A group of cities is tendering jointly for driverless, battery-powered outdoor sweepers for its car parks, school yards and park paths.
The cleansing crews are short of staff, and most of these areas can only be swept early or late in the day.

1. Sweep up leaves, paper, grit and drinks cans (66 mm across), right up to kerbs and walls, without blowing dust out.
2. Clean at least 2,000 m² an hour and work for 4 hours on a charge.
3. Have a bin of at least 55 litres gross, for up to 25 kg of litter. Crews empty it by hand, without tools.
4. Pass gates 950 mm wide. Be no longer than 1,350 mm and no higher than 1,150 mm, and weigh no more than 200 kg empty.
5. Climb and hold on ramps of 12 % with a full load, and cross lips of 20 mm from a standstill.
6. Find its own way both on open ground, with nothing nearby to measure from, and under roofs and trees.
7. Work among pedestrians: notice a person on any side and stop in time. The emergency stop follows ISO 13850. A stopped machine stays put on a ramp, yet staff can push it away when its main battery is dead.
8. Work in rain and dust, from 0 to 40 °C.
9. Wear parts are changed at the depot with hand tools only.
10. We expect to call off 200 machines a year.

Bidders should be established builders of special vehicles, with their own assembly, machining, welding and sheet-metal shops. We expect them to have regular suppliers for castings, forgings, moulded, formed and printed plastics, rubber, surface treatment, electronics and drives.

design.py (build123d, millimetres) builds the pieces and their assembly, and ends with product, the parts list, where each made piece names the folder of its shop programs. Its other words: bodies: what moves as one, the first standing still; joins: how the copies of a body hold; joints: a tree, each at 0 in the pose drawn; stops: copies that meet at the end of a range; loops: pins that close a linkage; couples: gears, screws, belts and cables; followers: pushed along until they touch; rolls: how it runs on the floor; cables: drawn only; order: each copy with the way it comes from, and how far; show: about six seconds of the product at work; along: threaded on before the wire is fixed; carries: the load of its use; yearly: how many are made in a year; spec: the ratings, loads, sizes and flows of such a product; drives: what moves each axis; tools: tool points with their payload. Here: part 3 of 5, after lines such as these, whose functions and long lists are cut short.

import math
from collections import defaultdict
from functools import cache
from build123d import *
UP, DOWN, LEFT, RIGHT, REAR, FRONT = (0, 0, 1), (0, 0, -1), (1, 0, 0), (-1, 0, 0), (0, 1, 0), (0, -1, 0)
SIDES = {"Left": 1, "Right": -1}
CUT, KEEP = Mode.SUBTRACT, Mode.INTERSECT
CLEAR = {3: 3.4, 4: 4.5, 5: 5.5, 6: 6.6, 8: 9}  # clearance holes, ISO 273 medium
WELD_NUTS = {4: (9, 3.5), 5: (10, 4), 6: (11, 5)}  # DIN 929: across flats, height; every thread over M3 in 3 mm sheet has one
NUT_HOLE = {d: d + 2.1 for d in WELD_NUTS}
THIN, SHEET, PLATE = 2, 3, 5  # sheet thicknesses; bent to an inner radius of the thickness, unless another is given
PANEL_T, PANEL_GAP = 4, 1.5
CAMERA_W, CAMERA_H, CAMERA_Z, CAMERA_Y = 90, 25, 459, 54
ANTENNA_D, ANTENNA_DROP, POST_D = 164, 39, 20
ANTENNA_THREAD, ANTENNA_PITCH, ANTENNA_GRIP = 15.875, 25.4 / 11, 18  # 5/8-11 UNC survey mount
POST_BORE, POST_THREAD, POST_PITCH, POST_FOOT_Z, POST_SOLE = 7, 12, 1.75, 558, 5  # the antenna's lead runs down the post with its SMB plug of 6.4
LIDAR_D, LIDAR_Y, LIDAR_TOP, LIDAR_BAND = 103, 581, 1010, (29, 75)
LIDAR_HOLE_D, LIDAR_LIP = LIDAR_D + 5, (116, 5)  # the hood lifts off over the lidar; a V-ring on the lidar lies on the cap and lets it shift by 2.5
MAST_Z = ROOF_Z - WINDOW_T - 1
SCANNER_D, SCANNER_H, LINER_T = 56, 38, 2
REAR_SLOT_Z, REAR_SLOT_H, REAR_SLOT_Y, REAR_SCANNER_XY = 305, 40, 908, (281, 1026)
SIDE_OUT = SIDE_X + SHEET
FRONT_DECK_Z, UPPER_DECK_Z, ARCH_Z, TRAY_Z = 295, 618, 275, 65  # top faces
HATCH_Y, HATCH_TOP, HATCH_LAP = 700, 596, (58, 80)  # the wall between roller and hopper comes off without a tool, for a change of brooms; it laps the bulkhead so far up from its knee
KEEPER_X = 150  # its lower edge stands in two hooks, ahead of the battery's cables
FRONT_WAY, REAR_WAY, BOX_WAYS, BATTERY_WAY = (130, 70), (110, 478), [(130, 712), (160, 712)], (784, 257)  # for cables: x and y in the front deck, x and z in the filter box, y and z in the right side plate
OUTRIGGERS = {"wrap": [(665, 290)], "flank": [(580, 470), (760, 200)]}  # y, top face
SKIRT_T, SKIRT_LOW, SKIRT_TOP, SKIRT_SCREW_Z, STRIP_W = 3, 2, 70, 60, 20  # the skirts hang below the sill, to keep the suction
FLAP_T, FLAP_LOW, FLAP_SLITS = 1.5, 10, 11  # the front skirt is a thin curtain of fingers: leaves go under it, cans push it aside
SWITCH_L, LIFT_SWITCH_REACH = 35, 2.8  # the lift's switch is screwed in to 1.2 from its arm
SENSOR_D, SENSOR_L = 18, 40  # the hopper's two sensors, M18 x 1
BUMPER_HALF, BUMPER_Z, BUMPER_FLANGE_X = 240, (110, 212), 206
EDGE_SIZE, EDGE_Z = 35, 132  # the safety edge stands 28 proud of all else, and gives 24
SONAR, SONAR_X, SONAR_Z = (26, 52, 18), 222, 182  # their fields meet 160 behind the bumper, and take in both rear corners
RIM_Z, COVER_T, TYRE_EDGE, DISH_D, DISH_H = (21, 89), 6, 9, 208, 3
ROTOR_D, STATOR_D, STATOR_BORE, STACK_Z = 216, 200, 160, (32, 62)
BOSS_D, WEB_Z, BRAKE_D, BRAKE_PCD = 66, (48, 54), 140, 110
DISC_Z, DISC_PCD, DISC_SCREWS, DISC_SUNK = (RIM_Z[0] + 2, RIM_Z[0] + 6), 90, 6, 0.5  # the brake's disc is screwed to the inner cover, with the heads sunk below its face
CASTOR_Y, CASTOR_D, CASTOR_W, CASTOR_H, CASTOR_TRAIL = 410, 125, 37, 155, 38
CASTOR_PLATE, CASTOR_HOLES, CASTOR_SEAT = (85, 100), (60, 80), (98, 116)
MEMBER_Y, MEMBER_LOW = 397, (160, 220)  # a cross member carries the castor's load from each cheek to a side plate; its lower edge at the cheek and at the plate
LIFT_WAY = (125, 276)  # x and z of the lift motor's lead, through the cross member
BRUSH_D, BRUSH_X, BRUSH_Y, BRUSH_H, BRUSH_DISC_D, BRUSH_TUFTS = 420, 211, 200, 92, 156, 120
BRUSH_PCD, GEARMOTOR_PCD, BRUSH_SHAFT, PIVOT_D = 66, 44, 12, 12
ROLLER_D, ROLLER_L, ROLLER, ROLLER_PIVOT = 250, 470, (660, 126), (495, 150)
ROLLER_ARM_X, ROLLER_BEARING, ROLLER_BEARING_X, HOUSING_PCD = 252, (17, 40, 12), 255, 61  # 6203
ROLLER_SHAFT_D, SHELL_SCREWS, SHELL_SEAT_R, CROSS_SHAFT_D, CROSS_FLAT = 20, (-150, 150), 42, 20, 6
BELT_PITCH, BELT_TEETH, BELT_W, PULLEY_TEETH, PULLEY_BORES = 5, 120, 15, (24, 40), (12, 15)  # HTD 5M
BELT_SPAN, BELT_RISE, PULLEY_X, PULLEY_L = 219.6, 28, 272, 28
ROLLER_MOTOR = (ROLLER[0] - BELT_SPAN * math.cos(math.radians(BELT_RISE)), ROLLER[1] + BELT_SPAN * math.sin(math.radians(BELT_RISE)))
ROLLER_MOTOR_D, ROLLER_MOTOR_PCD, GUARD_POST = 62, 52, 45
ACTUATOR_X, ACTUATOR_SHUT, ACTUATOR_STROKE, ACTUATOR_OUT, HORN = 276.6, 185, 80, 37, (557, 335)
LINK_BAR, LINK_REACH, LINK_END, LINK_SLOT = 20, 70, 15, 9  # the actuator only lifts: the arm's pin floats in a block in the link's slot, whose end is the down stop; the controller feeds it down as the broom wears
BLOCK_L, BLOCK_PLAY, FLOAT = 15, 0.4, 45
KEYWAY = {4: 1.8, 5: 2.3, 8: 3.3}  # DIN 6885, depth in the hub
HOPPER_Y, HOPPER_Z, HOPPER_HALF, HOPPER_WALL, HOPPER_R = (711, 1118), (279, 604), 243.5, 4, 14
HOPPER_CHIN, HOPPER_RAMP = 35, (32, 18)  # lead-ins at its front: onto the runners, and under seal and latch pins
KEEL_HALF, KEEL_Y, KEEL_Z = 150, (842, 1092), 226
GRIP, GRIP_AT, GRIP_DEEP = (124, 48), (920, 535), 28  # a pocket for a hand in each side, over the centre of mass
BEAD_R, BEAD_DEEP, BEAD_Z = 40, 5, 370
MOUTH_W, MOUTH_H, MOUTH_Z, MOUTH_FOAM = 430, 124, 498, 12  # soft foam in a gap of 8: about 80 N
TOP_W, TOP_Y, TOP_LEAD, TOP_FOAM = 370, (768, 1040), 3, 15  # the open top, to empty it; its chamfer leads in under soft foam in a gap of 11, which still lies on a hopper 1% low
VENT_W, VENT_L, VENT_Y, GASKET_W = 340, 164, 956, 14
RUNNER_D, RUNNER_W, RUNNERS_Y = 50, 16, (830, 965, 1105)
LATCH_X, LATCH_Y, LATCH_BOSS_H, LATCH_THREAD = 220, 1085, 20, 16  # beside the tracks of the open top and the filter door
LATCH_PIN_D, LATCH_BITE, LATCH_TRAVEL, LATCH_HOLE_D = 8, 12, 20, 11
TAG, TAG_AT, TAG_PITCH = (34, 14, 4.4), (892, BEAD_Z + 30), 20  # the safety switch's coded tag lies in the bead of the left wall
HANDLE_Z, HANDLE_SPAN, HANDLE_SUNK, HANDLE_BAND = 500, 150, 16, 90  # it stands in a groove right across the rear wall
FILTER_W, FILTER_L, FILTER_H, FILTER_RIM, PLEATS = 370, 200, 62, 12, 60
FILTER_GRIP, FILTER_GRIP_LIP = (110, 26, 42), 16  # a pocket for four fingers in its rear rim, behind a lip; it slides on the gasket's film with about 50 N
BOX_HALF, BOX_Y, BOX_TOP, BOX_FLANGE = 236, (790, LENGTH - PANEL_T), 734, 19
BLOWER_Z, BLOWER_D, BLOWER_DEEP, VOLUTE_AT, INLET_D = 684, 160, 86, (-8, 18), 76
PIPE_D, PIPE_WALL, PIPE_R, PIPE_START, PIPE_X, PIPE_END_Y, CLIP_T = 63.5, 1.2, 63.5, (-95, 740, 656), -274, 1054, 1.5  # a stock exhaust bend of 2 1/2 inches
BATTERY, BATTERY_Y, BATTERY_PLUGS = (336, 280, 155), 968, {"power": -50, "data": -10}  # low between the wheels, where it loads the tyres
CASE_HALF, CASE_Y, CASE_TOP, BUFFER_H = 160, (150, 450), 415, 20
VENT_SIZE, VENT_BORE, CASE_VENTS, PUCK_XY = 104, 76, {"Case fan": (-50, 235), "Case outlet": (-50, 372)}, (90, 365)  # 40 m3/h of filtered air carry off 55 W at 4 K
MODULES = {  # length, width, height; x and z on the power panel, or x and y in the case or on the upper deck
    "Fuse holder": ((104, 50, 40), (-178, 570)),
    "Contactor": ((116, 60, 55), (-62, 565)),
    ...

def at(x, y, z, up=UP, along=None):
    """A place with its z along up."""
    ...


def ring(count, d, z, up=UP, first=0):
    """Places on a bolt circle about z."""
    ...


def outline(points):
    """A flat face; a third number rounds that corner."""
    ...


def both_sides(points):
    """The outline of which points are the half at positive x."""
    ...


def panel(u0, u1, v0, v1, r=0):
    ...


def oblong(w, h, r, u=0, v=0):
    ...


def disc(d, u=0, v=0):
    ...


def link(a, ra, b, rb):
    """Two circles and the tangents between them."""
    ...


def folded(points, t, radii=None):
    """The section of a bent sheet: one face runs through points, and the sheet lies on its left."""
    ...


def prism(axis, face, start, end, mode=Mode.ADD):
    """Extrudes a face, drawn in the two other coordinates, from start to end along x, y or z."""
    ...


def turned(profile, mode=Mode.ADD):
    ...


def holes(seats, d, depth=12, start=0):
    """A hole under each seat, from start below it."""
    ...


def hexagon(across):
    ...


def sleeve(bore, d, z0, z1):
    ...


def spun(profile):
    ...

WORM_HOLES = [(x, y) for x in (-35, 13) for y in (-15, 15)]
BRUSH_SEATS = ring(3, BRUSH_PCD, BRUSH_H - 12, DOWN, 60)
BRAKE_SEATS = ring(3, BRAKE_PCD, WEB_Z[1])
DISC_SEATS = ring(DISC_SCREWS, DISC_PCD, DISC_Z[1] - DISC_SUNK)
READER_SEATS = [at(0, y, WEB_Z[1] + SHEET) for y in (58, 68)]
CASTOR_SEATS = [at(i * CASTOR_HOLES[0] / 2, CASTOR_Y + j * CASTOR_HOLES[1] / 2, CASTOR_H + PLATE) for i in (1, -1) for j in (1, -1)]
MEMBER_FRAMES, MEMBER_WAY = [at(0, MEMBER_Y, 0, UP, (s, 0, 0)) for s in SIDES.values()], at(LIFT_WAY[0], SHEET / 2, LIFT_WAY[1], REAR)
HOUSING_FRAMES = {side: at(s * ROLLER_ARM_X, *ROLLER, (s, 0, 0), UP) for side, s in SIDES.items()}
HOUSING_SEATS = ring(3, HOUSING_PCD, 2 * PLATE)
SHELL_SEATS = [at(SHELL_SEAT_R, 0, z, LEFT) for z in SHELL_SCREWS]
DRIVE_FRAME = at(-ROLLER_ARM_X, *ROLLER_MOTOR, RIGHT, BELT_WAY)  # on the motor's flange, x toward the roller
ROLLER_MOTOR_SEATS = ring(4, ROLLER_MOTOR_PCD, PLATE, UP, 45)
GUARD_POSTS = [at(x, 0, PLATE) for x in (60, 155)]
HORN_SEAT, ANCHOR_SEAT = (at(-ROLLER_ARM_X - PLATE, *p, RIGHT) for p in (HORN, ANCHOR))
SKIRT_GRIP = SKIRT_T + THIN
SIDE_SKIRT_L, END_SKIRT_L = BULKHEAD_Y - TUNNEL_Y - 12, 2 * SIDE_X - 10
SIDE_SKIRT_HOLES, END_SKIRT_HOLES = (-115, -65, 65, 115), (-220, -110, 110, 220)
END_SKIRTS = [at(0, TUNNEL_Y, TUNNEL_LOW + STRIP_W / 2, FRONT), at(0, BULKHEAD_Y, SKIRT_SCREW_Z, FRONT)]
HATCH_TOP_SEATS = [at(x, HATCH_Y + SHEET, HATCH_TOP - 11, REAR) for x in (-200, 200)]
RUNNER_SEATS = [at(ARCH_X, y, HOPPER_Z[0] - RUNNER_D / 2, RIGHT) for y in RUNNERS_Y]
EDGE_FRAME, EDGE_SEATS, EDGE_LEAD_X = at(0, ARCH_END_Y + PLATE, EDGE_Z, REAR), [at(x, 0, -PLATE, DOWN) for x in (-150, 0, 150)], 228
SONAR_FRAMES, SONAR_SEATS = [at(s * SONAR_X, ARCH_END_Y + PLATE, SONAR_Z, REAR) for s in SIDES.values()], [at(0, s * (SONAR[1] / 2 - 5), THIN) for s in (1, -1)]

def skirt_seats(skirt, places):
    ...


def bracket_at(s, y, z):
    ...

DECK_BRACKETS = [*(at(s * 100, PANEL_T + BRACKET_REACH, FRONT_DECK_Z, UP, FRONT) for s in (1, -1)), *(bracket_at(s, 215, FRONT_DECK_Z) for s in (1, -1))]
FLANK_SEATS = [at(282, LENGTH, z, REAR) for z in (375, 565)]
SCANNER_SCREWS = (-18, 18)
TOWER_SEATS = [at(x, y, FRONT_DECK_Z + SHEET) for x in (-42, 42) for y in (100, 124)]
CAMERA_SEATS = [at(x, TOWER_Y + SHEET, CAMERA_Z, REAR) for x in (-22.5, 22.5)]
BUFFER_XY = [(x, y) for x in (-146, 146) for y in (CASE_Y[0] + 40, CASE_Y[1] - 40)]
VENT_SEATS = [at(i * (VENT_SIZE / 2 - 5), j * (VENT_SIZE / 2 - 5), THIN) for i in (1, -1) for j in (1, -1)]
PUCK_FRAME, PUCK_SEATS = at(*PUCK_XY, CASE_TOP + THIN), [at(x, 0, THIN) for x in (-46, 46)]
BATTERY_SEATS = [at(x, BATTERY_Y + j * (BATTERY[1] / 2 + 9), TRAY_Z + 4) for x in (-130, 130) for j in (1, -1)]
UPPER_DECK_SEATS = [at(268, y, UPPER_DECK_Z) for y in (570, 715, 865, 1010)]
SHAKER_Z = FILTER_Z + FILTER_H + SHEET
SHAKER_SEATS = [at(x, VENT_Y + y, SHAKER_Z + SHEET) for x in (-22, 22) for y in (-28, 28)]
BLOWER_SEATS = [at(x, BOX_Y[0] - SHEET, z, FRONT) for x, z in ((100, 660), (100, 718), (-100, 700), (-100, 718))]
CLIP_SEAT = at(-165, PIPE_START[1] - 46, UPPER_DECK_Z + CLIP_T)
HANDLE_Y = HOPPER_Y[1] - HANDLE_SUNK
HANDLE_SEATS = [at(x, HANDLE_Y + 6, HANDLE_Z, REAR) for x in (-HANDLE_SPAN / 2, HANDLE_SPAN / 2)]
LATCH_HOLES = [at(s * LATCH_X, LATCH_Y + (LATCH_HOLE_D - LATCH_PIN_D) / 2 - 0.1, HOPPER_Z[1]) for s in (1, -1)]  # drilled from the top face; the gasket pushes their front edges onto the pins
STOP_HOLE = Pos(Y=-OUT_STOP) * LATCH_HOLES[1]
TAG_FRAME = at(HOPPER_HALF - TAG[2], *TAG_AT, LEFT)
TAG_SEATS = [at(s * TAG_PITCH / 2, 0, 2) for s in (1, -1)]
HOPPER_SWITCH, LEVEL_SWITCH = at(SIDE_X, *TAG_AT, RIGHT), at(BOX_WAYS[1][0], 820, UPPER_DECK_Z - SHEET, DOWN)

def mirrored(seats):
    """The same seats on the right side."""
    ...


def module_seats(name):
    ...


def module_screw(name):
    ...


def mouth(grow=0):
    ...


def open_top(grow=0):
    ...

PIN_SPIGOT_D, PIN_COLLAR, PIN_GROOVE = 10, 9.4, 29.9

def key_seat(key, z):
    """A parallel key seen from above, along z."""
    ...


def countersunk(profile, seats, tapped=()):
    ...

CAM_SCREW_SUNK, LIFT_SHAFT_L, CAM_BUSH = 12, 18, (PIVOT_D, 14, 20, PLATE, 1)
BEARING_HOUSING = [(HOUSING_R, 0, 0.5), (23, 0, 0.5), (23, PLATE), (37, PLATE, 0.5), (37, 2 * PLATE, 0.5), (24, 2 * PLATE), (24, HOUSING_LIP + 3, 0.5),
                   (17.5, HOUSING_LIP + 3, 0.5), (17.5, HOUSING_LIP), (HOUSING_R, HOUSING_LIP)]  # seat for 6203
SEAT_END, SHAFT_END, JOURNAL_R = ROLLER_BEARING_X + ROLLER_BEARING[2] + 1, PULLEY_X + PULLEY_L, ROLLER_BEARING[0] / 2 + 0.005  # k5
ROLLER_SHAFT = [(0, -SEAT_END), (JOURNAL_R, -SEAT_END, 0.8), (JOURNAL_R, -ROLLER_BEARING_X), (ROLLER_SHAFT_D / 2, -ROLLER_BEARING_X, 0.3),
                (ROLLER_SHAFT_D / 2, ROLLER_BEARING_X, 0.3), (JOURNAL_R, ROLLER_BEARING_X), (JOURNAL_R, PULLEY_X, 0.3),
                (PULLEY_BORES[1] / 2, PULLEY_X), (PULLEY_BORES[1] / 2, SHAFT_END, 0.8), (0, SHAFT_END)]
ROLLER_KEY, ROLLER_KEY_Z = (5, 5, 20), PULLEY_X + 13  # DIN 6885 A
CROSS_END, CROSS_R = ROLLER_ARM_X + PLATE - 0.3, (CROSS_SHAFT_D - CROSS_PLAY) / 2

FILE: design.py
CROSS_SHAFT = [(0, -CROSS_END), (CROSS_R, -CROSS_END, 0.5), (CROSS_R, CROSS_END, 0.5), (0, CROSS_END)]


def roller_arm(side, *more):
    s, (y, z) = SIDES[side], ROLLER_PIVOT
    start, end = s * ROLLER_ARM_X, s * (ROLLER_ARM_X + PLATE)
    for face in (link(ROLLER_PIVOT, 18, ROLLER, 39), *more):
        prism("x", face, start, end)
    prism("x", disc(CROSS_SHAFT_D + 0.2, y, z) & oblong(30, 2 * CROSS_FLAT + 0.2, 0, y, z), start, end, CUT)
    prism("x", disc(46.2, *ROLLER), start, end, CUT)
    holes([HOUSING_FRAMES[side] * seat for seat in HOUSING_SEATS], 5)


def make_idler_arm():
    with BuildPart() as arm:
        roller_arm("Left")
    return arm.part


def make_drive_arm():
    with BuildPart() as arm:
        roller_arm("Right", link(ROLLER_MOTOR, 37, ROLLER, 38), link(ROLLER_PIVOT, 17, ROLLER_MOTOR, 36), link(ROLLER_MOTOR, 30, HORN, 12), outline([ROLLER_PIVOT, ROLLER, ROLLER_MOTOR]))
        for place, d in [(Pos(), 30.4), *((seat, CLEAR[5]) for seat in ROLLER_MOTOR_SEATS)]:  # slotted, to tension the belt
            x, y, _ = place.position
            extrude(DRIVE_FRAME * link((x - 1, y), d / 2, (x + 1, y), d / 2), amount=PLATE, dir=RIGHT, mode=CUT)
        holes([DRIVE_FRAME * post for post in GUARD_POSTS], 5)
        holes([HORN_SEAT], PIN_SPIGOT_D + 0.2)
    return arm.part


def make_bearing_housing():
    with BuildPart() as housing:
        turned(BEARING_HOUSING)
        holes(HOUSING_SEATS, CLEAR[5])
    return housing.part


def make_roller_shaft():
    with BuildPart() as shaft:
        turned(ROLLER_SHAFT)
        holes(SHELL_SEATS, 6, SHELL_SEAT_R + ROLLER_SHAFT_D)
        prism("x", key_seat(ROLLER_KEY, ROLLER_KEY_Z), PULLEY_BORES[1] / 2 - 3, PULLEY_BORES[1] / 2, CUT)
    return shaft.part


def make_cross_shaft():
    with BuildPart() as shaft:
        turned(CROSS_SHAFT)
        for s in (1, -1):
            for side in (1, -1):
                prism("z", panel(side * CROSS_FLAT, side * 15, -15, 15), s * ROLLER_ARM_X, s * CROSS_END, CUT)
            holes([at(0, 0, s * CROSS_END, (0, 0, s))], 6, 16)
    return shaft.part


def link_slot():
    """Seen along the pin, whose block lies against its end."""
    end = (BLOCK_L - LINK_SLOT) / 2
    return link((0, -FLOAT - end), LINK_SLOT / 2, (0, end), LINK_SLOT / 2)


def make_float_link():
    with BuildPart() as part:
        prism("z", oblong(LINK_BAR, LINK_BAR, 0), -LINK_REACH, LINK_END)
        prism("y", link_slot(), -LINK_BAR, LINK_BAR, CUT)
        holes([at(0, 0, -LINK_REACH, DOWN)], 8, LINK_REACH - FLOAT)
    return part.part


def make_slide_block():
    r = (LINK_SLOT - BLOCK_PLAY) / 2
    with BuildPart() as block:
        prism("y", link((0, r - BLOCK_L / 2), r, (0, BLOCK_L / 2 - r), r) - disc(6.5), -LINK_BAR / 2, LINK_BAR / 2)
    return block.part


def make_belt_guard():
    """A pan over belt and pulleys, whose rim stands 2 off the arm."""
    top, rim, half, front, rear, relief = PLATE + GUARD_POST + THIN, PLATE + 2, 41, -32, BELT_SPAN + 42, 2 * THIN + 1
    with BuildPart() as guard:
        prism("x", folded([(half, rim), (half, top), (-half, top), (-half, rim)], THIN), front + relief, rear - relief)
        prism("y", folded([(rear, rim), (rear, top), (front, top), (front, rim)], THIN), relief - half, half - relief)
        holes([post * Pos(Z=GUARD_POST + THIN) for post in GUARD_POSTS], CLEAR[5])
    return guard.part


def skirt(length, places, low=SKIRT_LOW - SKIRT_SCREW_Z, t=SKIRT_T, slits=0):
    with BuildPart() as part:
        prism("z", panel(-length / 2, length / 2, low, SKIRT_TOP - SKIRT_SCREW_Z, 3), 0, t)
        for k in range(1, slits + 1):
            prism("z", oblong(3, -2 * low - STRIP_W - 8, 1, length * (k / (slits + 1) - 0.5), low), 0, t, CUT)
        holes(skirt_seats(Location(), places), CLEAR[5])
    return part.part


def skirt_strip(length, places, hole):
    with BuildPart() as strip:
        prism("z", oblong(length, STRIP_W, 3), SKIRT_T, SKIRT_GRIP)
        holes(skirt_seats(Location(), places), hole)
    return strip.part


def make_side_skirt():
    return skirt(SIDE_SKIRT_L, SIDE_SKIRT_HOLES)


def make_front_skirt():
    return skirt(END_SKIRT_L, END_SKIRT_HOLES, FLAP_LOW - END_SKIRTS[0].position.Z, FLAP_T, FLAP_SLITS)


def make_rear_skirt():
    return skirt(END_SKIRT_L, END_SKIRT_HOLES)


def make_side_strip():
    return skirt_strip(SIDE_SKIRT_L, SIDE_SKIRT_HOLES, NUT_HOLE[5])


def make_end_strip():
    return skirt_strip(END_SKIRT_L, END_SKIRT_HOLES, CLEAR[5])


# ---- Hopper: 62 litres, 32 of them below the mouth; a drawer on six runners, with a keel between them
def rounded_block(side_view, x0, x1, r):
    """The side view drawn out along x, with the edges of both ends rounded."""
    with BuildPart() as block:
        prism("x", side_view, x0, x1)
        fillet([edge for face in block.faces().filter_by(Axis.X) for edge in face.edges()], r)
    return block.part


@cache
def hopper_body(inset):
    def inside(face):
        return Face(face.outer_wire().offset_2d(-inset)) if inset else face

    (front, rear), (low, high), (run, rise), r = HOPPER_Y, HOPPER_Z, HOPPER_RAMP, HOPPER_R + 4
    groove = [(y, HANDLE_Z + way * (HANDLE_BAND / 2 + y - HANDLE_Y), r) for way, y in ((-1, rear), (-1, HANDLE_Y), (1, HANDLE_Y), (1, rear))]
    side_view = outline([(front + HOPPER_CHIN, low, r), (rear, low, r), *groove, (rear, high, r), (front + run, high, r), (front, high - rise, r), (front, low + HOPPER_CHIN, r)])
    grip = oblong(GRIP[0] + 2 * inset, GRIP[1] + 2 * inset, 14 + inset, *GRIP_AT)
    away = BEAD_R - BEAD_DEEP
    with BuildPart() as body:
        add(rounded_block(inside(side_view), inset - HOPPER_HALF, HOPPER_HALF - inset, HOPPER_R - inset))
        add(rounded_block(inside(panel(*KEEL_Y, KEEL_Z, low + 40, r)), inset - KEEL_HALF, KEEL_HALF - inset, HOPPER_R - inset))
        fillet(body.edges(Select.NEW), 6 + inset)
        for s in (1, -1):
            add(rounded_block(grip, s * (HOPPER_HALF - GRIP_DEEP - inset), s * (HOPPER_HALF + 30), 8 + inset), mode=CUT)
            fillet(body.edges(Select.NEW), 8 - inset)
        for bead in ((front - away, BEAD_Z), (sum(KEEL_Y) / 2, KEEL_Z - away)):  # stiffen the flats
            prism("x", disc(2 * (BEAD_R + inset), *bead), -HOPPER_HALF - 5, HOPPER_HALF + 5, CUT)
        for s in (1, -1):
            prism("y", disc(2 * (BEAD_R + inset), s * (HOPPER_HALF + away), TAG_AT[1]), front - 5, rear + 5, CUT)
    return body.part


def make_hopper():
    with BuildPart() as hopper:
        add(hopper_body(0))
        add(hopper_body(HOPPER_WALL), mode=CUT)
        prism("y", mouth(), HOPPER_Y[0], HOPPER_Y[0] + 8, CUT)
        prism("z", open_top(), HOPPER_Z[1] - 8, HOPPER_Z[1] + 1, CUT)
        chamfer(hopper.edges(Select.NEW).group_by(Axis.Z)[-1], TOP_LEAD)
        holes([*LATCH_HOLES, STOP_HOLE], LATCH_HOLE_D)
        holes([TAG_FRAME * seat for seat in TAG_SEATS], CLEAR[4])
        holes(HANDLE_SEATS, CLEAR[6], 16)
    return hopper.part

def make_mouth_gasket():
    with BuildPart() as gasket:
        prism("y", mouth(GASKET_W) - mouth(), HATCH_Y + SHEET, HATCH_Y + SHEET + MOUTH_FOAM)
    return gasket.part


def make_vent_gasket():
    with BuildPart() as gasket:
        prism("z", open_top(GASKET_W) - open_top(), UPPER_DECK_Z - SHEET - TOP_FOAM, UPPER_DECK_Z - SHEET)
    return gasket.part


# ---- Bought: sensors
def make_lidar():
    r, h, (low, high) = LIDAR_D / 2, LIDAR_TOP - MAST_Z, LIDAR_BAND
    with BuildPart() as lidar:
        turned([(0, 0), (r, 0), (r, low, 0.5), (r - 4, low), (r - 4, high), (r, high, 0.5), (r, h, 3), (0, h)])
        with Locations(*ring(48, LIDAR_D, h - 3)):
            Box(5, 3, 10, mode=CUT)  # flutes round the rim
        holes(ring(4, 76, 0, DOWN, 45), 4, 8)
        prism("z", disc(14), -14, 0)  # plug
    return lidar.part


def make_lidar_window():
    return spun(sleeve(LIDAR_D - 8, LIDAR_D - 1, *LIDAR_BAND))


def make_lidar_seal():
    r, (d, h) = LIDAR_D / 2 - 0.3, LIDAR_LIP
    return spun([(r, 1.5), (r + 3, 1.5), (d / 2 - 1.5, 0), (d / 2, 0), (r + 4, h - 2), (r + 4, h, 1), (r, h)])


def make_scanner():
    r = SCANNER_D / 2
    with BuildPart() as scanner:
        turned([(0, 0), (r - 3, 0), (r - 1, SCANNER_H - 11), (0, SCANNER_H - 11)])
        holes([at(u, 0, 0, DOWN) for u in SCANNER_SCREWS], 3, 8)
    return scanner.part


def make_scanner_cap():
    return spun([(0, SCANNER_H - 11), (SCANNER_D / 2, SCANNER_H - 11), (SCANNER_D / 2, SCANNER_H, 1.5), (0, SCANNER_H)])


def make_camera():
    with BuildPart() as camera:
        prism("y", oblong(CAMERA_W, CAMERA_H, 11), 0, CAMERA_H)
        holes([at(x, 0, 0, FRONT) for x in (-28, -8, 20, 31)], 7, 1)  # lenses
        holes([Pos(0, -CAMERA_Y, -CAMERA_Z) * seat for seat in CAMERA_SEATS], 3, 6, SHEET)
    return camera.part


def make_antenna():
    r = ANTENNA_D / 2
    with BuildPart() as antenna:
        with BuildSketch(Plane.XZ):
            with BuildLine():
                Spline((0, 29), (45, 22), (r, 1), tangents=((1, 0), (1, -0.9)))
                Polyline((r, 1), (r, -2), (r - 3, -4), (48, -4), (31, 3 - ANTENNA_DROP), (27, -ANTENNA_DROP), (0, -ANTENNA_DROP), (0, 29))
            make_face()
        revolve(axis=Axis.Z)
        prism("z", disc(14, 50, 8), -36, -3)  # capped test socket
        holes([at(0, 0, -ANTENNA_DROP, DOWN)], ANTENNA_THREAD, ANTENNA_GRIP + 3)
    return antenna.part


def barrel_switch(d, length, across, reach=0, sheet=SHEET):
    """Its face stands reach out of the sheet, where its lock nut holds it."""
    with BuildPart() as switch:
        turned([(0, reach), (d / 2, reach), (d / 2, reach - length + 2), (2.5, reach - length), (0, reach - length)])
        prism("z", hexagon(across), -sheet - 4, -sheet)
    return switch.part


def make_lift_switch():
    return barrel_switch(8, SWITCH_L, 13, LIFT_SWITCH_REACH, PLATE)


def make_hopper_switch():
    return barrel_switch(SENSOR_D, SENSOR_L, 24)


def make_level_switch():
    return barrel_switch(SENSOR_D, SENSOR_L, 24)


def make_hopper_tag():
    length, width, t = TAG
    with BuildPart() as tag:
        prism("z", oblong(length, width, 3), 0, t)
        holes(TAG_SEATS, CLEAR[4])
        holes(TAG_SEATS, 8, t, -t)
    return tag.part


def make_safety_edge():
    """A hollow rubber profile on its rail; the contact strip inside is left out."""
    half = EDGE_SIZE / 2
    with BuildPart() as edge:
        prism("x", outline([(-half, 0), (half, 0), (half, EDGE_SIZE, half - 1), (-half, EDGE_SIZE, half - 1)]), -BUMPER_HALF + 4, BUMPER_HALF - 4)
        holes(EDGE_SEATS, 5, 7, PLATE)
    return edge.part


def make_sonar():
    width, length, height = SONAR
    with BuildPart() as sonar:
        prism("z", oblong(width, length, 6), 0, THIN)
        prism("z", oblong(width, length - 20, 4), 0, height - 3)
        prism("z", disc(16), 0, height)  # membrane
        holes(SONAR_SEATS, CLEAR[3])
    return sonar.part


# ---- Bought: wheel motor kit and castor
def make_stator():
    low, high = STACK_Z
    with BuildPart() as stator:
        turned(sleeve(STATOR_BORE, STATOR_D, low, high))
        with Locations(*ring(36, STATOR_D - 4, (low + high) / 2)):
            Box(6, 2.5, high - low, mode=CUT)  # slot openings
        for z in (low, high):  # end windings
            revolve(Plane.XZ * panel(STATOR_BORE / 2 + 4, STATOR_D / 2 - 6, z - 6, z + 6, 4), Axis.Z)
    return stator.part


def make_rotor():
    with BuildPart() as rotor:
        turned(sleeve(STATOR_D + 1.6, ROTOR_D - 0.06, *STACK_Z))
        with Locations(*ring(40, STATOR_D + 2, sum(STACK_Z) / 2)):
            Box(6, 2, STACK_Z[1] - STACK_Z[0], mode=CUT)  # between the magnets
    return rotor.part


def make_brake_magnet():
    with BuildPart() as magnet:
        turned([(BOSS_D / 2 + 3, RIM_Z[0] + 6.3), (BRAKE_D / 2, RIM_Z[0] + 6.3), (BRAKE_D / 2, WEB_Z[0], 1), (BOSS_D / 2 + 3, WEB_Z[0])])
        holes(BRAKE_SEATS, 5, 9, WEB_Z[1] - WEB_Z[0])
    return magnet.part


def make_brake_disc():
    return countersunk(sleeve(BOSS_D + 0.2, BRAKE_D - 4, *DISC_Z), DISC_SEATS)


def make_encoder_ring():
    return spun(sleeve(BOSS_D + 0.06, 80, RIM_Z[1] - 12, RIM_Z[1] - 2))


def make_encoder_reader():
    with BuildPart() as reader:
        prism("z", panel(-8, 8, 41, 74), WEB_Z[1], WEB_Z[1] + SHEET)
        prism("z", panel(-8, 8, 41, 52), WEB_Z[1], RIM_Z[1] - 4)
        holes(READER_SEATS, CLEAR[3])
    return reader.part


def make_castor_plate():
    with BuildPart() as plate:
        prism("z", oblong(*CASTOR_PLATE, 7.5), -3, 0)
        with GridLocations(*CASTOR_HOLES, 2, 2):
            Hole(CLEAR[8] / 2)
        turned([(0, -3), (23, -3), (29, -8), (6, -8), (6, -17.2), (9, -17.2), (6, -20), (0, -20)])  # upper race and king pin
    return plate.part


CASTOR_AXLE = at(0, CASTOR_TRAIL, CASTOR_D / 2 - CASTOR_H, LEFT)


def make_castor_fork():
    _, y, z = CASTOR_AXLE.position
    with BuildPart() as fork:
        prism("y", folded([(25, z - 20), (25, -14), (-25, -14), (-25, z - 20)], 3), -40, 60)
        prism("x", outline([(-32, -10), (32, -10), (32, -25), (y + 17, z - 13, 12), (y - 10, z - 13, 8), (-32, -25)]), -30, 30, KEEP)
        turned([(0, -14), (32, -14), (29, -8.1), (0, -8.1)])  # lower race
        holes([at(0, 0, -8)], 12.2, 9.1)
        prism("x", disc(10, y, z), -33, 33)
        for s in (1, -1):
            prism("x", Pos(y, z) * hexagon(16), s * 25, s * 31.5)
    return fork.part


def make_castor_wheel():
    r, w = CASTOR_D / 2, CASTOR_W / 2
    half = [(5.1, 21.8), (11, 21.8), (11, 8), (41, 8), (47, w), (r, w, 6)]
    with BuildPart() as wheel:
        revolve(Plane.XZ * outline([*half, *((p[0], -p[1], *p[2:]) for p in half[::-1])]), Axis.Z)
    return wheel.part


# ---- Bought: brushes and their drives
def make_side_brush():
    def tufts(d, z):
        return Pos(Z=z) * outline([tuple(Vector(d / 2 * (1 - 0.02 * (k % 2)), 0).rotate(Axis.Z, 180 * k / BRUSH_TUFTS))[:2] for k in range(2 * BRUSH_TUFTS)])

    with BuildPart() as brush:
        loft([tufts(BRUSH_D, 0), tufts(BRUSH_DISC_D, BRUSH_H)], ruled=True)
        turned([(0, -1), (BRUSH_D / 2 - 14, -1), (BRUSH_DISC_D / 2 - 10, BRUSH_H - 12), (15.1, BRUSH_H - 12), (15.1, BRUSH_H + 1), (0, BRUSH_H + 1)], CUT)
        holes(BRUSH_SEATS, CLEAR[6])
    return brush.part


def make_roller_brush():
    """One of two half shells. With hopper and roller hatch out they are changed from the tail, one after the other, by two wing screws that stand between the rows."""
    r, half, rows, slits = ROLLER_D / 2, ROLLER_L / 2, 8, 15
    with BuildPart() as row:
        prism("z", outline([(40, -3), (r - 0.3, -7), (r - 0.3, 7), (40, 3)]), -half, half)
        with Locations(*((r, 0, ROLLER_L * (k / (slits + 1) - 0.5)) for k in range(1, slits + 1))):
            Box(150, 20, 5, mode=CUT)
    with BuildPart() as brush:
        prism("z", (disc(90) - disc(ROLLER_SHAFT_D)) & panel(0.5, 50, -50, 50), -half, half)
        with PolarLocations(0, rows // 2, 180 / rows - 90, 180):
            add(row.part)
        holes(SHELL_SEATS, CLEAR[6], SHELL_SEAT_R)
        holes(SHELL_SEATS, 20, 10, -10)
    return brush.part


def make_brush_motor():
    with BuildPart() as motor:
        turned([(6.05, 4), (16, 4), (16, 0), (28, 0, 0.4), (28, -61.5, 0.4), (26, -61.5), (26, -153.5, 2), (0, -153.5), (0, -20), (6.05, -20)])
        holes(ring(4, GEARMOTOR_PCD, 0, UP, 45), 5, 10)
    return motor.part


def keyed_shaft(d, start, end, key_from, key_l):
    """With the key 4 x 4 that it is sold with."""
    with BuildPart() as shaft:
        turned([(0, start), (d / 2, start), (d / 2, end, 0.4), (0, end)])
        prism("x", key_seat((4, 4, key_l), key_from + key_l / 2), d / 2 - 2.5, d / 2 + 1.5)
    return shaft.part


def make_brush_motor_shaft():
    return keyed_shaft(BRUSH_SHAFT, -19.9, 32, 11, 20)


def make_lift_motor():
    with BuildPart() as motor:
        prism("z", panel(-40, 18, -20, 20, 3), -33, 0)
        prism("z", disc(13), 0, 1)
        prism("x", disc(31.5, 0, -16.5), -92, -40)
        prism("x", disc(12, 0, -16.5), -100, -92)
        holes([at(0, 0, 1)], 8.1, 31)
        holes([at(u, v, 0) for u, v in WORM_HOLES], 4, 6)
    return motor.part


def make_lift_motor_shaft():
    with BuildPart() as shaft:
        turned([(0, -29.9), (4, -29.9), (4, LIFT_SHAFT_L, 0.4), (0, LIFT_SHAFT_L)])
        prism("z", panel(3, 8, -8, 8), 3, LIFT_SHAFT_L, CUT)
    return shaft.part


def make_roller_motor():
    r = ROLLER_MOTOR_D / 2
    with BuildPart() as motor:
        turned([(6.05, 3), (15, 3), (15, 0), (r, 0, 0.5), (r, -60, 0.5), (r - 1, -60), (r - 1, -165, 2), (0, -165), (0, -30), (6.05, -30)])
        holes(ring(4, ROLLER_MOTOR_PCD, 0, UP, 45), 5, 10)
    return motor.part


def make_roller_motor_shaft():
    return keyed_shaft(PULLEY_BORES[0], -29.9, SHAFT_END - ROLLER_ARM_X, PULLEY_X - ROLLER_ARM_X, 25)


def pulley(teeth, bore, hub, key):
    r = teeth * BELT_PITCH / (2 * math.pi) - 0.572
    groove = outline([(0.3, 1.62), (-2.16, 1.52, 1.45), (-2.16, -1.52, 1.45), (0.3, -1.62)])
    with BuildPart() as part:
        turned([(bore / 2, 0), (hub / 2, 0), (hub / 2, 8), (r + 3.7, 8), (r + 3.7, 9.5), (r, 9.5), (r, PULLEY_L - 1.5), (r + 3.7, PULLEY_L - 1.5), (r + 3.7, PULLEY_L), (bore / 2, PULLEY_L)])
        extrude([seat * groove for seat in ring(teeth, 2 * r, 9.5)], amount=PULLEY_L - 11, dir=UP, mode=CUT)
        prism("z", panel(0, bore / 2 + KEYWAY[key], -key / 2, key / 2), 0, PULLEY_L, CUT)
        holes([at(hub / 2, 0, 4, LEFT)], 5, hub / 2 - 2)
    return part.part


def make_motor_pulley():
    return pulley(PULLEY_TEETH[0], PULLEY_BORES[0], 28, 4)


def make_roller_pulley():
    return pulley(PULLEY_TEETH[1], PULLEY_BORES[1], 40, ROLLER_KEY[0])


def make_belt():
    """Drawn without its teeth, on the pulleys' lands."""
    r1, r2 = (n * BELT_PITCH / (2 * math.pi) for n in PULLEY_TEETH)
    with BuildPart() as belt:
        prism("z", link((0, 0), r1 + 1.2, (BELT_SPAN, 0), r2 + 1.2) - link((0, 0), r1 - 0.56, (BELT_SPAN, 0), r2 - 0.56), -BELT_W / 2, BELT_W / 2)
    return belt.part


def make_actuator():
    end = ACTUATOR_SHUT - 17
    with BuildPart() as housing:
        prism("z", link((0, 0), 22, (-38, 0), 22), 14, 44)
        prism("y", link((0, 0), 10, (0, 16), 10), -10, 10)
        prism("z", disc(34, -38), 44, 102)
        turned([(0, 44), (16.5, 44), (16.5, end - 14), (18, end - 14), (18, end), (0, end)])
        holes([at(0, 0, end)], 20.3, end - 42)
        holes([at(0, 10, 0, REAR)], 6.4, 20)
    return housing.part


def make_actuator_rod():
    """Drawn from the shoulder of its stud."""
    return spun([(0, 44 - ACTUATOR_SHUT), (10, 44 - ACTUATOR_SHUT), (10, 0, 0.5), (4, 0), (4, 10, 0.8), (0, 10)])


# ---- Bought: air path
def make_filter():
    wall, pitch, lead = FILTER_RIM, (FILTER_W - 2 * FILTER_RIM) / PLEATS, 5
    folds = [(wall - FILTER_W / 2 + k * pitch / 2, 4 + (FILTER_H - 9) * (k % 2)) for k in range(2 * PLEATS + 1)]
    with BuildPart() as part:
        prism("z", oblong(FILTER_W, FILTER_L, 6) - oblong(FILTER_W - 2 * wall - 1, FILTER_L - 2 * wall, 0), 0, FILTER_H)
        prism("y", outline(folds + [(x, z + 5) for x, z in folds[::-1]]), wall - 1 - FILTER_L / 2, FILTER_L / 2 - wall + 1)
        (wide, deep, high), rear, floor = FILTER_GRIP, FILTER_L / 2, 14
        prism("z", panel(-wide / 2 - 4, wide / 2 + 4, rear - deep - 4, rear), 0, FILTER_H)
        hook = floor + high - FILTER_GRIP_LIP
        prism("x", outline([(rear, floor), (rear, hook), (rear - 6, hook, 2), (rear - 6, floor + high), (rear - deep, floor + high, 6), (rear - deep, floor, 6)]), -wide / 2, wide / 2, CUT)
        for z, way in ((0, 1), (FILTER_H, -1)):  # lead-ins
            prism("x", outline([(-FILTER_L / 2, z), (lead - FILTER_L / 2, z), (-FILTER_L / 2, z + way * lead)]), -FILTER_W / 2, FILTER_W / 2, CUT)
    return part.part


def make_shaker_motor():
    with BuildPart() as motor:
        prism("z", oblong(60, 68, 5), 0, SHEET)
        prism("x", disc(42, 0, 23), -35, 35)
        holes([at(35, 0, 23, LEFT)], 6.1, 30)
        holes([Pos(0, -VENT_Y, -SHAKER_Z) * seat for seat in SHAKER_SEATS], CLEAR[4])
    return motor.part


def make_shaker_weight():
    with BuildPart() as weight:
        prism("x", disc(6, 0, 23), 5.1, 64)
        prism("x", disc(40, 0, 23) - panel(-22, 22, 28, 50), 38, 64)
    return weight.part


def make_blower():
    """Its inlet is at the origin, and z runs forward through the motor; the volute is drawn as a drum off centre."""
    deep, spigot, outlet = BLOWER_DEEP, PIPE_D - 2 * PIPE_WALL - 0.6, (PIPE_START[2] - BLOWER_Z, BOX_Y[0] - PIPE_START[1])
    with BuildPart() as blower:
        prism("z", panel(-110, 110, -34, 42, 6), 0, SHEET)
        prism("z", disc(BLOWER_D, *VOLUTE_AT), 0, deep)
        turned([(0, deep), (36, deep), (36, deep + 46, 3), (0, deep + 46)])
        prism("x", disc(spigot, *outlet), PIPE_START[0] - 25, 0)
        prism("x", disc(PIPE_D, *outlet), PIPE_START[0], -20)
        prism("z", disc(BLOWER_D - 6, *VOLUTE_AT), SHEET, deep - SHEET, CUT)
        prism("x", disc(spigot - 3, *outlet), PIPE_START[0] - 25, 0, CUT)
        holes([at(0, 0, SHEET)], INLET_D, SHEET)
        holes([at(0, 0, deep + 34)], 8.1, 40)
        holes([at(seat.position.X, seat.position.Z - BLOWER_Z, SHEET) for seat in BLOWER_SEATS], CLEAR[5], SHEET)
    return blower.part


def make_impeller():
    """A drum of forward-leaning blades, 108 across."""
    back, end = BLOWER_DEEP - 10, BLOWER_DEEP + 33.9
    with BuildPart() as impeller:
        turned([(0, back - 10), (9, back - 10), (9, back), (54, back), (54, back + 3), (4, back + 3), (4, end), (0, end)])
        turned(sleeve(INLET_D + 4, 108, 6, 8))
        with Locations(*(seat * Rot(Z=35) for seat in ring(24, 94, (back + 8) / 2))):
            Box(13, 1.2, back - 6)
    return impeller.part


def make_exhaust_pipe():
    """It is pushed onto the blower's spigot, and ends behind the tail's grille."""
    _, y, z = PIPE_START
    with BuildPart() as pipe:
        with BuildLine() as path:
            FilletPolyline(PIPE_START, (PIPE_X, y, z), (PIPE_X, PIPE_END_Y, z), radius=PIPE_R)
        with BuildSketch(Plane(PIPE_START, z_dir=RIGHT)):
            Circle(PIPE_D / 2)
            Circle(PIPE_D / 2 - PIPE_WALL, mode=CUT)
        sweep(path=path.wire())
    return pipe.part


def make_pipe_clip():
    _, y, z = PIPE_START
    x, foot, _ = CLIP_SEAT.position
    with BuildPart() as clip:
        prism("x", disc(PIPE_D + 5, y, z) + panel(foot - 9, y, UPPER_DECK_Z, UPPER_DECK_Z + CLIP_T) + panel(y - 4, y + 4, UPPER_DECK_Z, z) - disc(PIPE_D, y, z), x - 10, x + 10)
        holes([CLIP_SEAT], CLEAR[5])
    return clip.part


def make_handle():
    half = HANDLE_SPAN / 2
    with BuildPart() as handle:
        prism("y", folded([(-half - 12, 0), (12 - half, 0), (24 - half, 20), (half - 24, 20), (half - 12, 0), (half + 12, 0)], 6, [3] * 4), -11, 11)
        holes([at(s * half, 0, 6) for s in (1, -1)], CLEAR[6])
    return handle.part


def make_latch():
    with BuildPart() as body:
        prism("z", hexagon(19), 0, 8)
        prism("y", disc(6, 0, 4), -12, 0)  # outlet of its sensor's lead
        prism("z", disc(LATCH_THREAD), -LATCH_BOSS_H - SHEET, 0)
        holes([at(0, 0, 8)], LATCH_PIN_D + 0.06, 40)
    return body.part


def make_latch_pin():
    r, tip = LATCH_PIN_D / 2, HOPPER_Z[1] - LATCH_BITE - UPPER_DECK_Z - LATCH_BOSS_H
    return spun([(0, tip), (r, tip, 2), (r, 8), (9, 8), (9, 24), (14, 29), (14, 36, 2), (0, 36)])


def make_runner_stud():
    return spun([(0, -8), (4, -8, 0.8), (4, 0), (7, 0), (7, 2), (5, 2), (5, RUNNER_W + 2.2), (7, RUNNER_W + 2.2), (7, RUNNER_W + 5, 1), (0, RUNNER_W + 5)])


def make_runner():
    r = RUNNER_D / 2
    return spun([(5.05, 2.1), (r, 2.1, 1.5), (r, RUNNER_W + 2.1, 1.5), (5.05, RUNNER_W + 2.1)])


# ---- Bought: electrics
def make_battery():
    w, d, h = BATTERY
    with BuildPart() as battery:
        prism("z", oblong(w, d, 8), 0, h)
        prism("z", oblong(w + 2, d + 2, 9), h - 22, h - 20)  # the lid's seam
        prism("z", oblong(w - 40, d + 34, 3), 0, 4)  # feet
        prism("z", oblong(40, 16, 3, BATTERY_PLUGS["power"], -d / 2 - 7), h - 50, h - 10)  # keyed power plug, drawn upward
        prism("z", disc(14, BATTERY_PLUGS["data"], -d / 2 - 6), h - 40, h - 10)  # CAN plug
        holes([Pos(0, -BATTERY_Y, -TRAY_Z) * seat for seat in BATTERY_SEATS], CLEAR[6])
    return battery.part


def make_module(name):
    """A cased unit on a screw flange, with cooling ribs and a row of plugs on its face."""
    length, width, height = MODULES[name][0]
    with BuildPart() as module:
        prism("z", oblong(length, width, 3), 0, THIN)
        prism("z", oblong(length - 24, width, 2), 0, height - 6)
        prism("z", oblong(length - 30, 14, 1, 0, 10 - width / 2), 0, height)
        for y in range(24, width - 2, 8):
            prism("z", oblong(length - 28, 2, 0, 0, y - width / 2), 0, height - 1)
        if name == "Safety relay":
            prism("z", oblong(length - 30, 14, 1, 0, width / 2 - 10), 0, height)
        holes(module_seats(name), CLEAR[module_screw(name)])
    return module.part


def case_vent(height):
    """A louvred frame over a filter mat; what is inside is left out."""
    with BuildPart() as part:
        prism("z", oblong(VENT_SIZE, VENT_SIZE, 4), 0, THIN)
        prism("z", oblong(84, 84, 6), 0, height)
        prism("z", disc(VENT_BORE), 0, height - 3, CUT)
        for y in range(-28, 29, 8):
            prism("z", oblong(2 * math.sqrt(36**2 - y**2), 5, 1, 0, y), height - 3, height, CUT)
        holes(VENT_SEATS, CLEAR[3])
    return part.part


def make_case_fan():
    return case_vent(40)


def make_case_outlet():
    return case_vent(16)


def make_radio_antenna():
    with BuildPart() as puck:
        prism("z", link((-46, 0), 7, (46, 0), 7), 0, THIN)
        turned([(0, 0), (38, 0), (38, 16, 6), (0, 16)])
        holes(PUCK_SEATS, CLEAR[3])
    return puck.part


def panel_device(front, deep):
    """A 22 mm device without its ring nut, which sits behind the tail panel."""
    with BuildPart() as device:
        turned([*front, (11, 0), (11, -PANEL_T - 7), (0, -PANEL_T - 7)])
        prism("z", disc(21), -deep, -PANEL_T - 7)
    return device.part


def make_stop_button():
    return panel_device([(0, 20), (14.75, 20), (14.75, 0)], 47)


def make_stop_head():
    return spun([(0, 20), (20, 20, 1), (20, 32), (12, 39), (0, 39)])


def make_key_switch():
    return panel_device([(0, 13), (10, 13), (14.75, 9), (14.75, 0)], 45)


def make_charge_socket():
    return panel_device([(0, 14), (13, 14, 1), (13, 3), (16, 3), (16, 0)], 28)


def make_release_button():
    return panel_device([(0, 12), (11, 12), (11, 9), (14.75, 9, 1), (14.75, 0)], 45)


def make_ring_nut():
    return spun(sleeve(22, 29, -PANEL_T - 6, -PANEL_T))


def make_speaker():
    return spun([(0, -6), (22, -1), (22, 0), (25, 0), (25, -3), (12, -10), (12, -17), (0, -17)])


def make_buffer():
    return spun([(0, -18), (3, -18), (3, 0), (10, 0), (10, BUFFER_H), (3, BUFFER_H), (3, BUFFER_H - 8), (0, BUFFER_H - 8)])


# ---- Bought: standard parts
def make_screw(standard, d, length):
    head = {"ISO7380": {3: 5.7, 4: 7.6, 5: 9.5, 6: 10.5, 8: 14}, "ISO4762": {5: 8.5, 6: 10, 8: 13}, "ISO10642": {4: 9}, "TAPPING": {4.2: 8}}.get(standard, {d: d})[d] / 2
    top, crown = {"ISO7380": (0.55 * d, [(0.38 * d, 0.55 * d), (0.9 * head, 0.22 * d), (head, 0.08 * d), (head, 0), (d / 2, 0)]),
                  "ISO4762": (d, [(head, d, d / 10), (head, 0), (d / 2, 0)]),
                  "ISO10642": (0, [(head, 0), (d / 2, d / 2 - head)]),
                  "TAPPING": (3.4, [(2.6, 3.4), (head, 2), (head, 0), (d / 2, 0)]),
                  "ISO4026": (0, [(d / 2, 0)])}[standard]
    with BuildPart() as screw:
        turned([(0, top), *crown, (d / 2, -length, 0.1 * d), (0, -length)])
        prism("z", hexagon(0.55 * d), top - 0.4 * d, top, CUT)
    return screw.part


def make_grommet(bore, hole, t):
    """In a sheet whose face is z = 0."""
    r = hole / 2
    return spun([(bore / 2, 1.5), (r + 2, 1.5, 0.8), (r + 2, 0), (r, 0), (r, -t), (r + 1, -t), (r + 1, -t - 1.5, 0.8), (bore / 2, -t - 1.5)])


def make_hollow_screw(d, length, across):
    with BuildPart() as screw:
        turned([(POST_BORE / 2, 0), (d / 2, 0), (d / 2, -length, 0.8), (POST_BORE / 2, -length)])
        prism("z", hexagon(across) - disc(POST_BORE), 0, 6)
    return screw.part


def make_thumb_screw():
    return spun([(0, 11.5), (10, 11.5, 0.5), (10, 7.5, 0.5), (5, 7.5), (5, 0), (2.5, 0), (2.5, -16, 0.5), (0, -16)])


def make_knurled_screw():
    return spun([(0, 4), (10, 4, 0.5), (10, 0, 0.5), (2.5, 0), (2.5, -10, 0.5), (0, -10)])


def make_wing_screw():
    with BuildPart() as screw:
        turned([(0, 8), (4, 8), (5.5, 0), (3, 0), (3, -40, 0.6), (0, -40)])
        prism("x", both_sides([(4.5, 1), (16.5, 8, 4), (15, 16, 4), (8, 16, 3), (3, 7)]), -1, 1)
    return screw.part


def make_hexagon_screw(d, across, height, length):
    with BuildPart() as screw:
        turned([(0, 0), (d / 2, 0), (d / 2, -length, 0.6), (0, -length)])
        prism("z", hexagon(across), 0, height)
    return screw.part


def make_thin_nut(d, across, height):
    with BuildPart() as nut:
        prism("z", hexagon(across) - disc(d), 0, height)
    return nut.part


def make_lock_nut(d, across, height):
    with BuildPart() as nut:
        prism("z", hexagon(across), 0, 0.74 * height)
        prism("z", disc(0.92 * across), 0, height)
        holes([at(0, 0, height)], d, height)
    return nut.part


def make_ring(bore, d, z0, z1):
    return spun(sleeve(bore, d, z0, z1))


def make_inner_ring(bore, d, width):
    return make_ring(bore, bore + 0.32 * (d - bore), 0, width)


def make_outer_ring(bore, d, width):
    seam, land = (bore + 0.32 * (d - bore)) / 2 + 0.05, d / 2 - 0.16 * (d - bore)
    return spun([(seam, 0.3), (land, 0.3), (land, 0), (d / 2, 0), (d / 2, width), (land, width), (land, width - 0.3), (seam, width - 0.3)])


def make_bush(bore, d, flange, length, t):
    """Sold 0.04 over its seat."""
    return spun([(bore / 2 + 0.02, t), (flange / 2, t), (flange / 2, 0), (d / 2 + 0.02, 0), (d / 2 + 0.02, t - length, 0.4), (bore / 2 + 0.02, t - length)])


def make_key(key):
    with BuildPart() as part:
        prism("x", key_seat(key, 0), 0, key[1])
    return part.part


def make_clip(groove, d, t, gap):
    with BuildPart() as clip:
        prism("z", disc(d) - disc(groove) - panel(-gap / 2, gap / 2, -d, 0), 0, t)
    return clip.part


def make_weld_nut(d):
    """Stands on the sheet's face, with its collar in the hole."""
    across, height = WELD_NUTS[d]
    with BuildPart() as nut:
        prism("z", hexagon(across), 0, height)
        prism("z", disc(d + 2), -0.6, 0)
        holes([at(0, 0, height)], d, height + 1)
    return nut.part


def make_hexagon_post(d, across, height, stud, deep):
    with BuildPart() as post:
        prism("z", hexagon(across), 0, height)
        prism("z", disc(d), -stud, 0)
        holes([at(0, 0, height)], d, deep)
    return post.part


# ---- Assembly: where each copy lies, on which body, and the step that brings it
# Every screw and set screw into metal, but for those of hood, roller hatch, roller broom, broom stops, filter door and filter lid, is set with medium threadlocker.
PLACES, BODIES, JOINS = defaultdict(list), defaultdict(list, frame=[]), []


class Bench:
    """The steps of the robot, or of a group that is built aside, in a frame of its own."""

    def __init__(self, name, frame=Location(), body="frame"):
        self.name, self.frame, self.body, self.steps = name, frame, body, []

    def lay(self, piece, place, body=None):
        PLACES[piece].append(self.frame * place)
        copy = f"{piece}-{len(PLACES[piece])}"
        BODIES[body or self.body].append(copy)
        return copy

    def step(self, copies, way, travel):
        """From one way, or, with no travel, along a list of moves."""
        self.steps.append({"put": copies, **({"from": heading(self.frame, way), "travel": travel} if travel else {"path": way})})

    def put(self, piece, way, travel, place=Location(), body=None, **joins):
        copy = self.lay(piece, place, body)
        self.step([copy], way, travel)
        join(copy, **joins)
        return copy

    def form(self, piece, how, place=Location(), body=None, **joins):
        """What is poured or wound where it lies."""
        copy = self.lay(piece, place, body)
        self.steps.append({"put": [copy], "in_place": how})
        join(copy, **joins)
        return copy

    def unit(self, parts, way, travel, place=Location()):
        """The parts of one bought unit, each with its body."""
        copies = [self.lay(piece, place, body) for piece, body in parts.items()]
        self.step(copies, way, travel)
        return copies

    def fasten(self, piece, seats, travel=40, body=None, **joins):
        """Screws, nuts and the like, each along its own axis."""
        for way in dict.fromkeys(heading(seat) for seat in seats):
            copies = [self.lay(piece, seat, body) for seat in seats if heading(seat) == way]
            self.step(copies, way, travel)
            for copy in copies:
                join(copy, **joins)

    def take(self, group, way, travel):
        self.steps.append({"group": group.name, "steps": group.steps})
        self.step(["@" + group.name], way, travel)

    def weld_nuts(self, sheet, nuts):
        """Projection welded; nuts: their seats, by thread."""
        for d, seats in nuts.items():
            self.fasten(f"Weld nut M{d}", seats, weld=sheet)

    def put_with_nuts(self, piece, way, travel, nuts, place=Location(), **joins):
        aside = Bench(piece.lower() + " with nuts", self.frame * place, self.body)
        copy = aside.put(piece, UP, 20)
        aside.weld_nuts(copy, nuts)
        self.take(aside, way, travel)
        join(copy, **joins)
        return copy


def heading(place, way=UP):
    return tuple(round(v, 4) + 0 for v in (place * Pos(way)).position - place.position)


def join(copy, **joins):
    for how, others in joins.items():
        JOINS.extend([copy, other, how] for other in ([others] if isinstance(others, str) else others))


def under(seats, depth):
    """Seats for nuts, at the far face."""
    return [seat * at(0, 0, -depth, DOWN) for seat in seats]


RUNNERS = RUNNER_SEATS + mirrored(RUNNER_SEATS)


def bracket_places(panel_name, s):
    return [bracket_at(s, *place) for place in OUTRIGGERS[panel_name]]

def build_frame(robot):
    frame = Bench("frame")
    front_nuts, rear_nuts = (under(skirt_seats(skirt_frame, END_SKIRT_HOLES), SKIRT_GRIP + SHEET) for skirt_frame in END_SKIRTS)
    tunnel = frame.put_with_nuts("Tunnel", FRONT, 20, {5: front_nuts + under(HATCH_TOP_SEATS, 2 * SHEET)})
    deck_nuts = {5: under(DECK_BRACKETS, SHEET) + under(TOWER_SEATS, 2 * SHEET), 6: under([at(x, y, FRONT_DECK_Z) for x, y in BUFFER_XY], SHEET)}
    deck = frame.put_with_nuts("Front deck", FRONT, 200, deck_nuts, weld=tunnel)
    cheeks = [frame.put("Castor cheek", DOWN, 280, Pos(X=x), weld=[deck, tunnel]) for x in (CASTOR_SEAT[0] / 2, -CASTOR_SEAT[0] / 2 - PLATE)]
    frame.put("Castor seat", DOWN, 120, weld=cheeks)
    members = [frame.put("Cross member", DOWN, 160, place, weld=[deck, cheek]) for place, cheek in zip(MEMBER_FRAMES, cheeks)]
    frame.put("Actuator pin", RIGHT, 70, ANCHOR_SEAT, weld=frame.put("Actuator lug", UP, 80, weld=deck))
    sheets = []
    for (side, s), member in zip(SIDES.items(), members):
        plate = Bench(f"{side.lower()} side")
        sheets.append(plate.put(f"{side} side plate", (s, 0, 0), 20))
        nuts = under(UPPER_DECK_SEATS, 2 * SHEET) + under(FLANK_SEATS, PANEL_T + SHEET)
        plate.weld_nuts(sheets[-1], {5: nuts if s > 0 else mirrored(nuts)})
        plate.put("Pivot boss", (-s, 0, 0), 30, at(s * SIDE_OUT, *ROLLER_PIVOT, (s, 0, 0)), weld=sheets[-1])
        for place in bracket_places("wrap", s) + bracket_places("flank", s):
            plate.put("Outrigger", (s, 0, 0), 80, place, weld=sheets[-1])
        frame.take(plate, (s, 0, 0), 100)
        join(sheets[-1], weld=[tunnel, deck, member])
    bulkhead = frame.put_with_nuts("Bulkhead", REAR, 340, {5: rear_nuts}, weld=sheets)
    for s in SIDES.values():
        frame.put("Hatch keeper", REAR, 340, Pos(X=s * KEEPER_X), weld=bulkhead)
    arches = [frame.put(f"{side} wheel arch", REAR, 340, weld=[sheet, bulkhead]) for side, sheet in zip(SIDES, sheets)]
    frame.put_with_nuts("Battery tray", DOWN, 40, {6: under(BATTERY_SEATS, 4 + SHEET)}, weld=arches)
    robot.take(frame, UP, 20)
    for k, s in enumerate(SIDES.values(), 1):
        robot.put("Roller bush", (s, 0, 0), 80, at(s * SIDE_OUT, *ROLLER_PIVOT, (s, 0, 0)), press=f"Pivot boss-{k}")
    robot.fasten("Grommet 20", [at(s * FRONT_WAY[0], FRONT_WAY[1], FRONT_DECK_Z) for s in (1, -1)], snap=deck)
    for s, member in zip(SIDES.values(), members):
        robot.fasten("Grommet 12", [at(s * LIFT_WAY[0], MEMBER_Y + SHEET / 2, LIFT_WAY[1], REAR)], snap=member)
    robot.fasten("Grommet 25", [at(-SIDE_OUT, *BATTERY_WAY, RIGHT)], 70, snap=sheets[1])
    for s, arch in zip(SIDES.values(), arches):
        robot.fasten("Long grommet 12", [at(s * REAR_SCANNER_XY[0], REAR_SCANNER_XY[1], ARCH_Z)], snap=arch)
    robot.put("Hopper switch", LEFT, 80, HOPPER_SWITCH)
    hang_skirt(robot, "Front skirt", "End strip", END_SKIRTS[0], END_SKIRT_HOLES, FLAP_T)
    hang_skirt(robot, "Rear skirt", "End strip", END_SKIRTS[1], END_SKIRT_HOLES)
    for k, seat in enumerate(RUNNERS, 1):
        robot.unit({"Runner stud": None, "Runner": f"runner {k}"}, heading(seat), 40, seat)

    top = at(0, CASTOR_Y, CASTOR_H)
    robot.step([robot.lay("Castor plate", top), robot.lay("Castor fork", top, "castor fork"), robot.lay("Castor wheel", top * CASTOR_AXLE, "castor wheel")], DOWN, 180)
    robot.fasten("Screw M8x20", CASTOR_SEATS, 170)
    for seat in under(CASTOR_SEATS, PLATE + 3):
        robot.put("Lock nut M8", [(0, 0, -14), (2 * seat.position.X, 0, 0), (0, 0, -140)], None, seat)
    robot.fasten("Deck plug", [at(seat.position.X, seat.position.Y, FRONT_DECK_Z) for seat in CASTOR_SEATS], snap=deck)


def hang_skirt(robot, name, strip, frame, places, t=SKIRT_T):
    robot.put(name, DOWN, 120, frame)
    robot.put(strip, DOWN, 120, frame * Pos(Z=t - SKIRT_T))
    robot.fasten("Screw M5x12", skirt_seats(frame * Pos(Z=t - SKIRT_T), places))
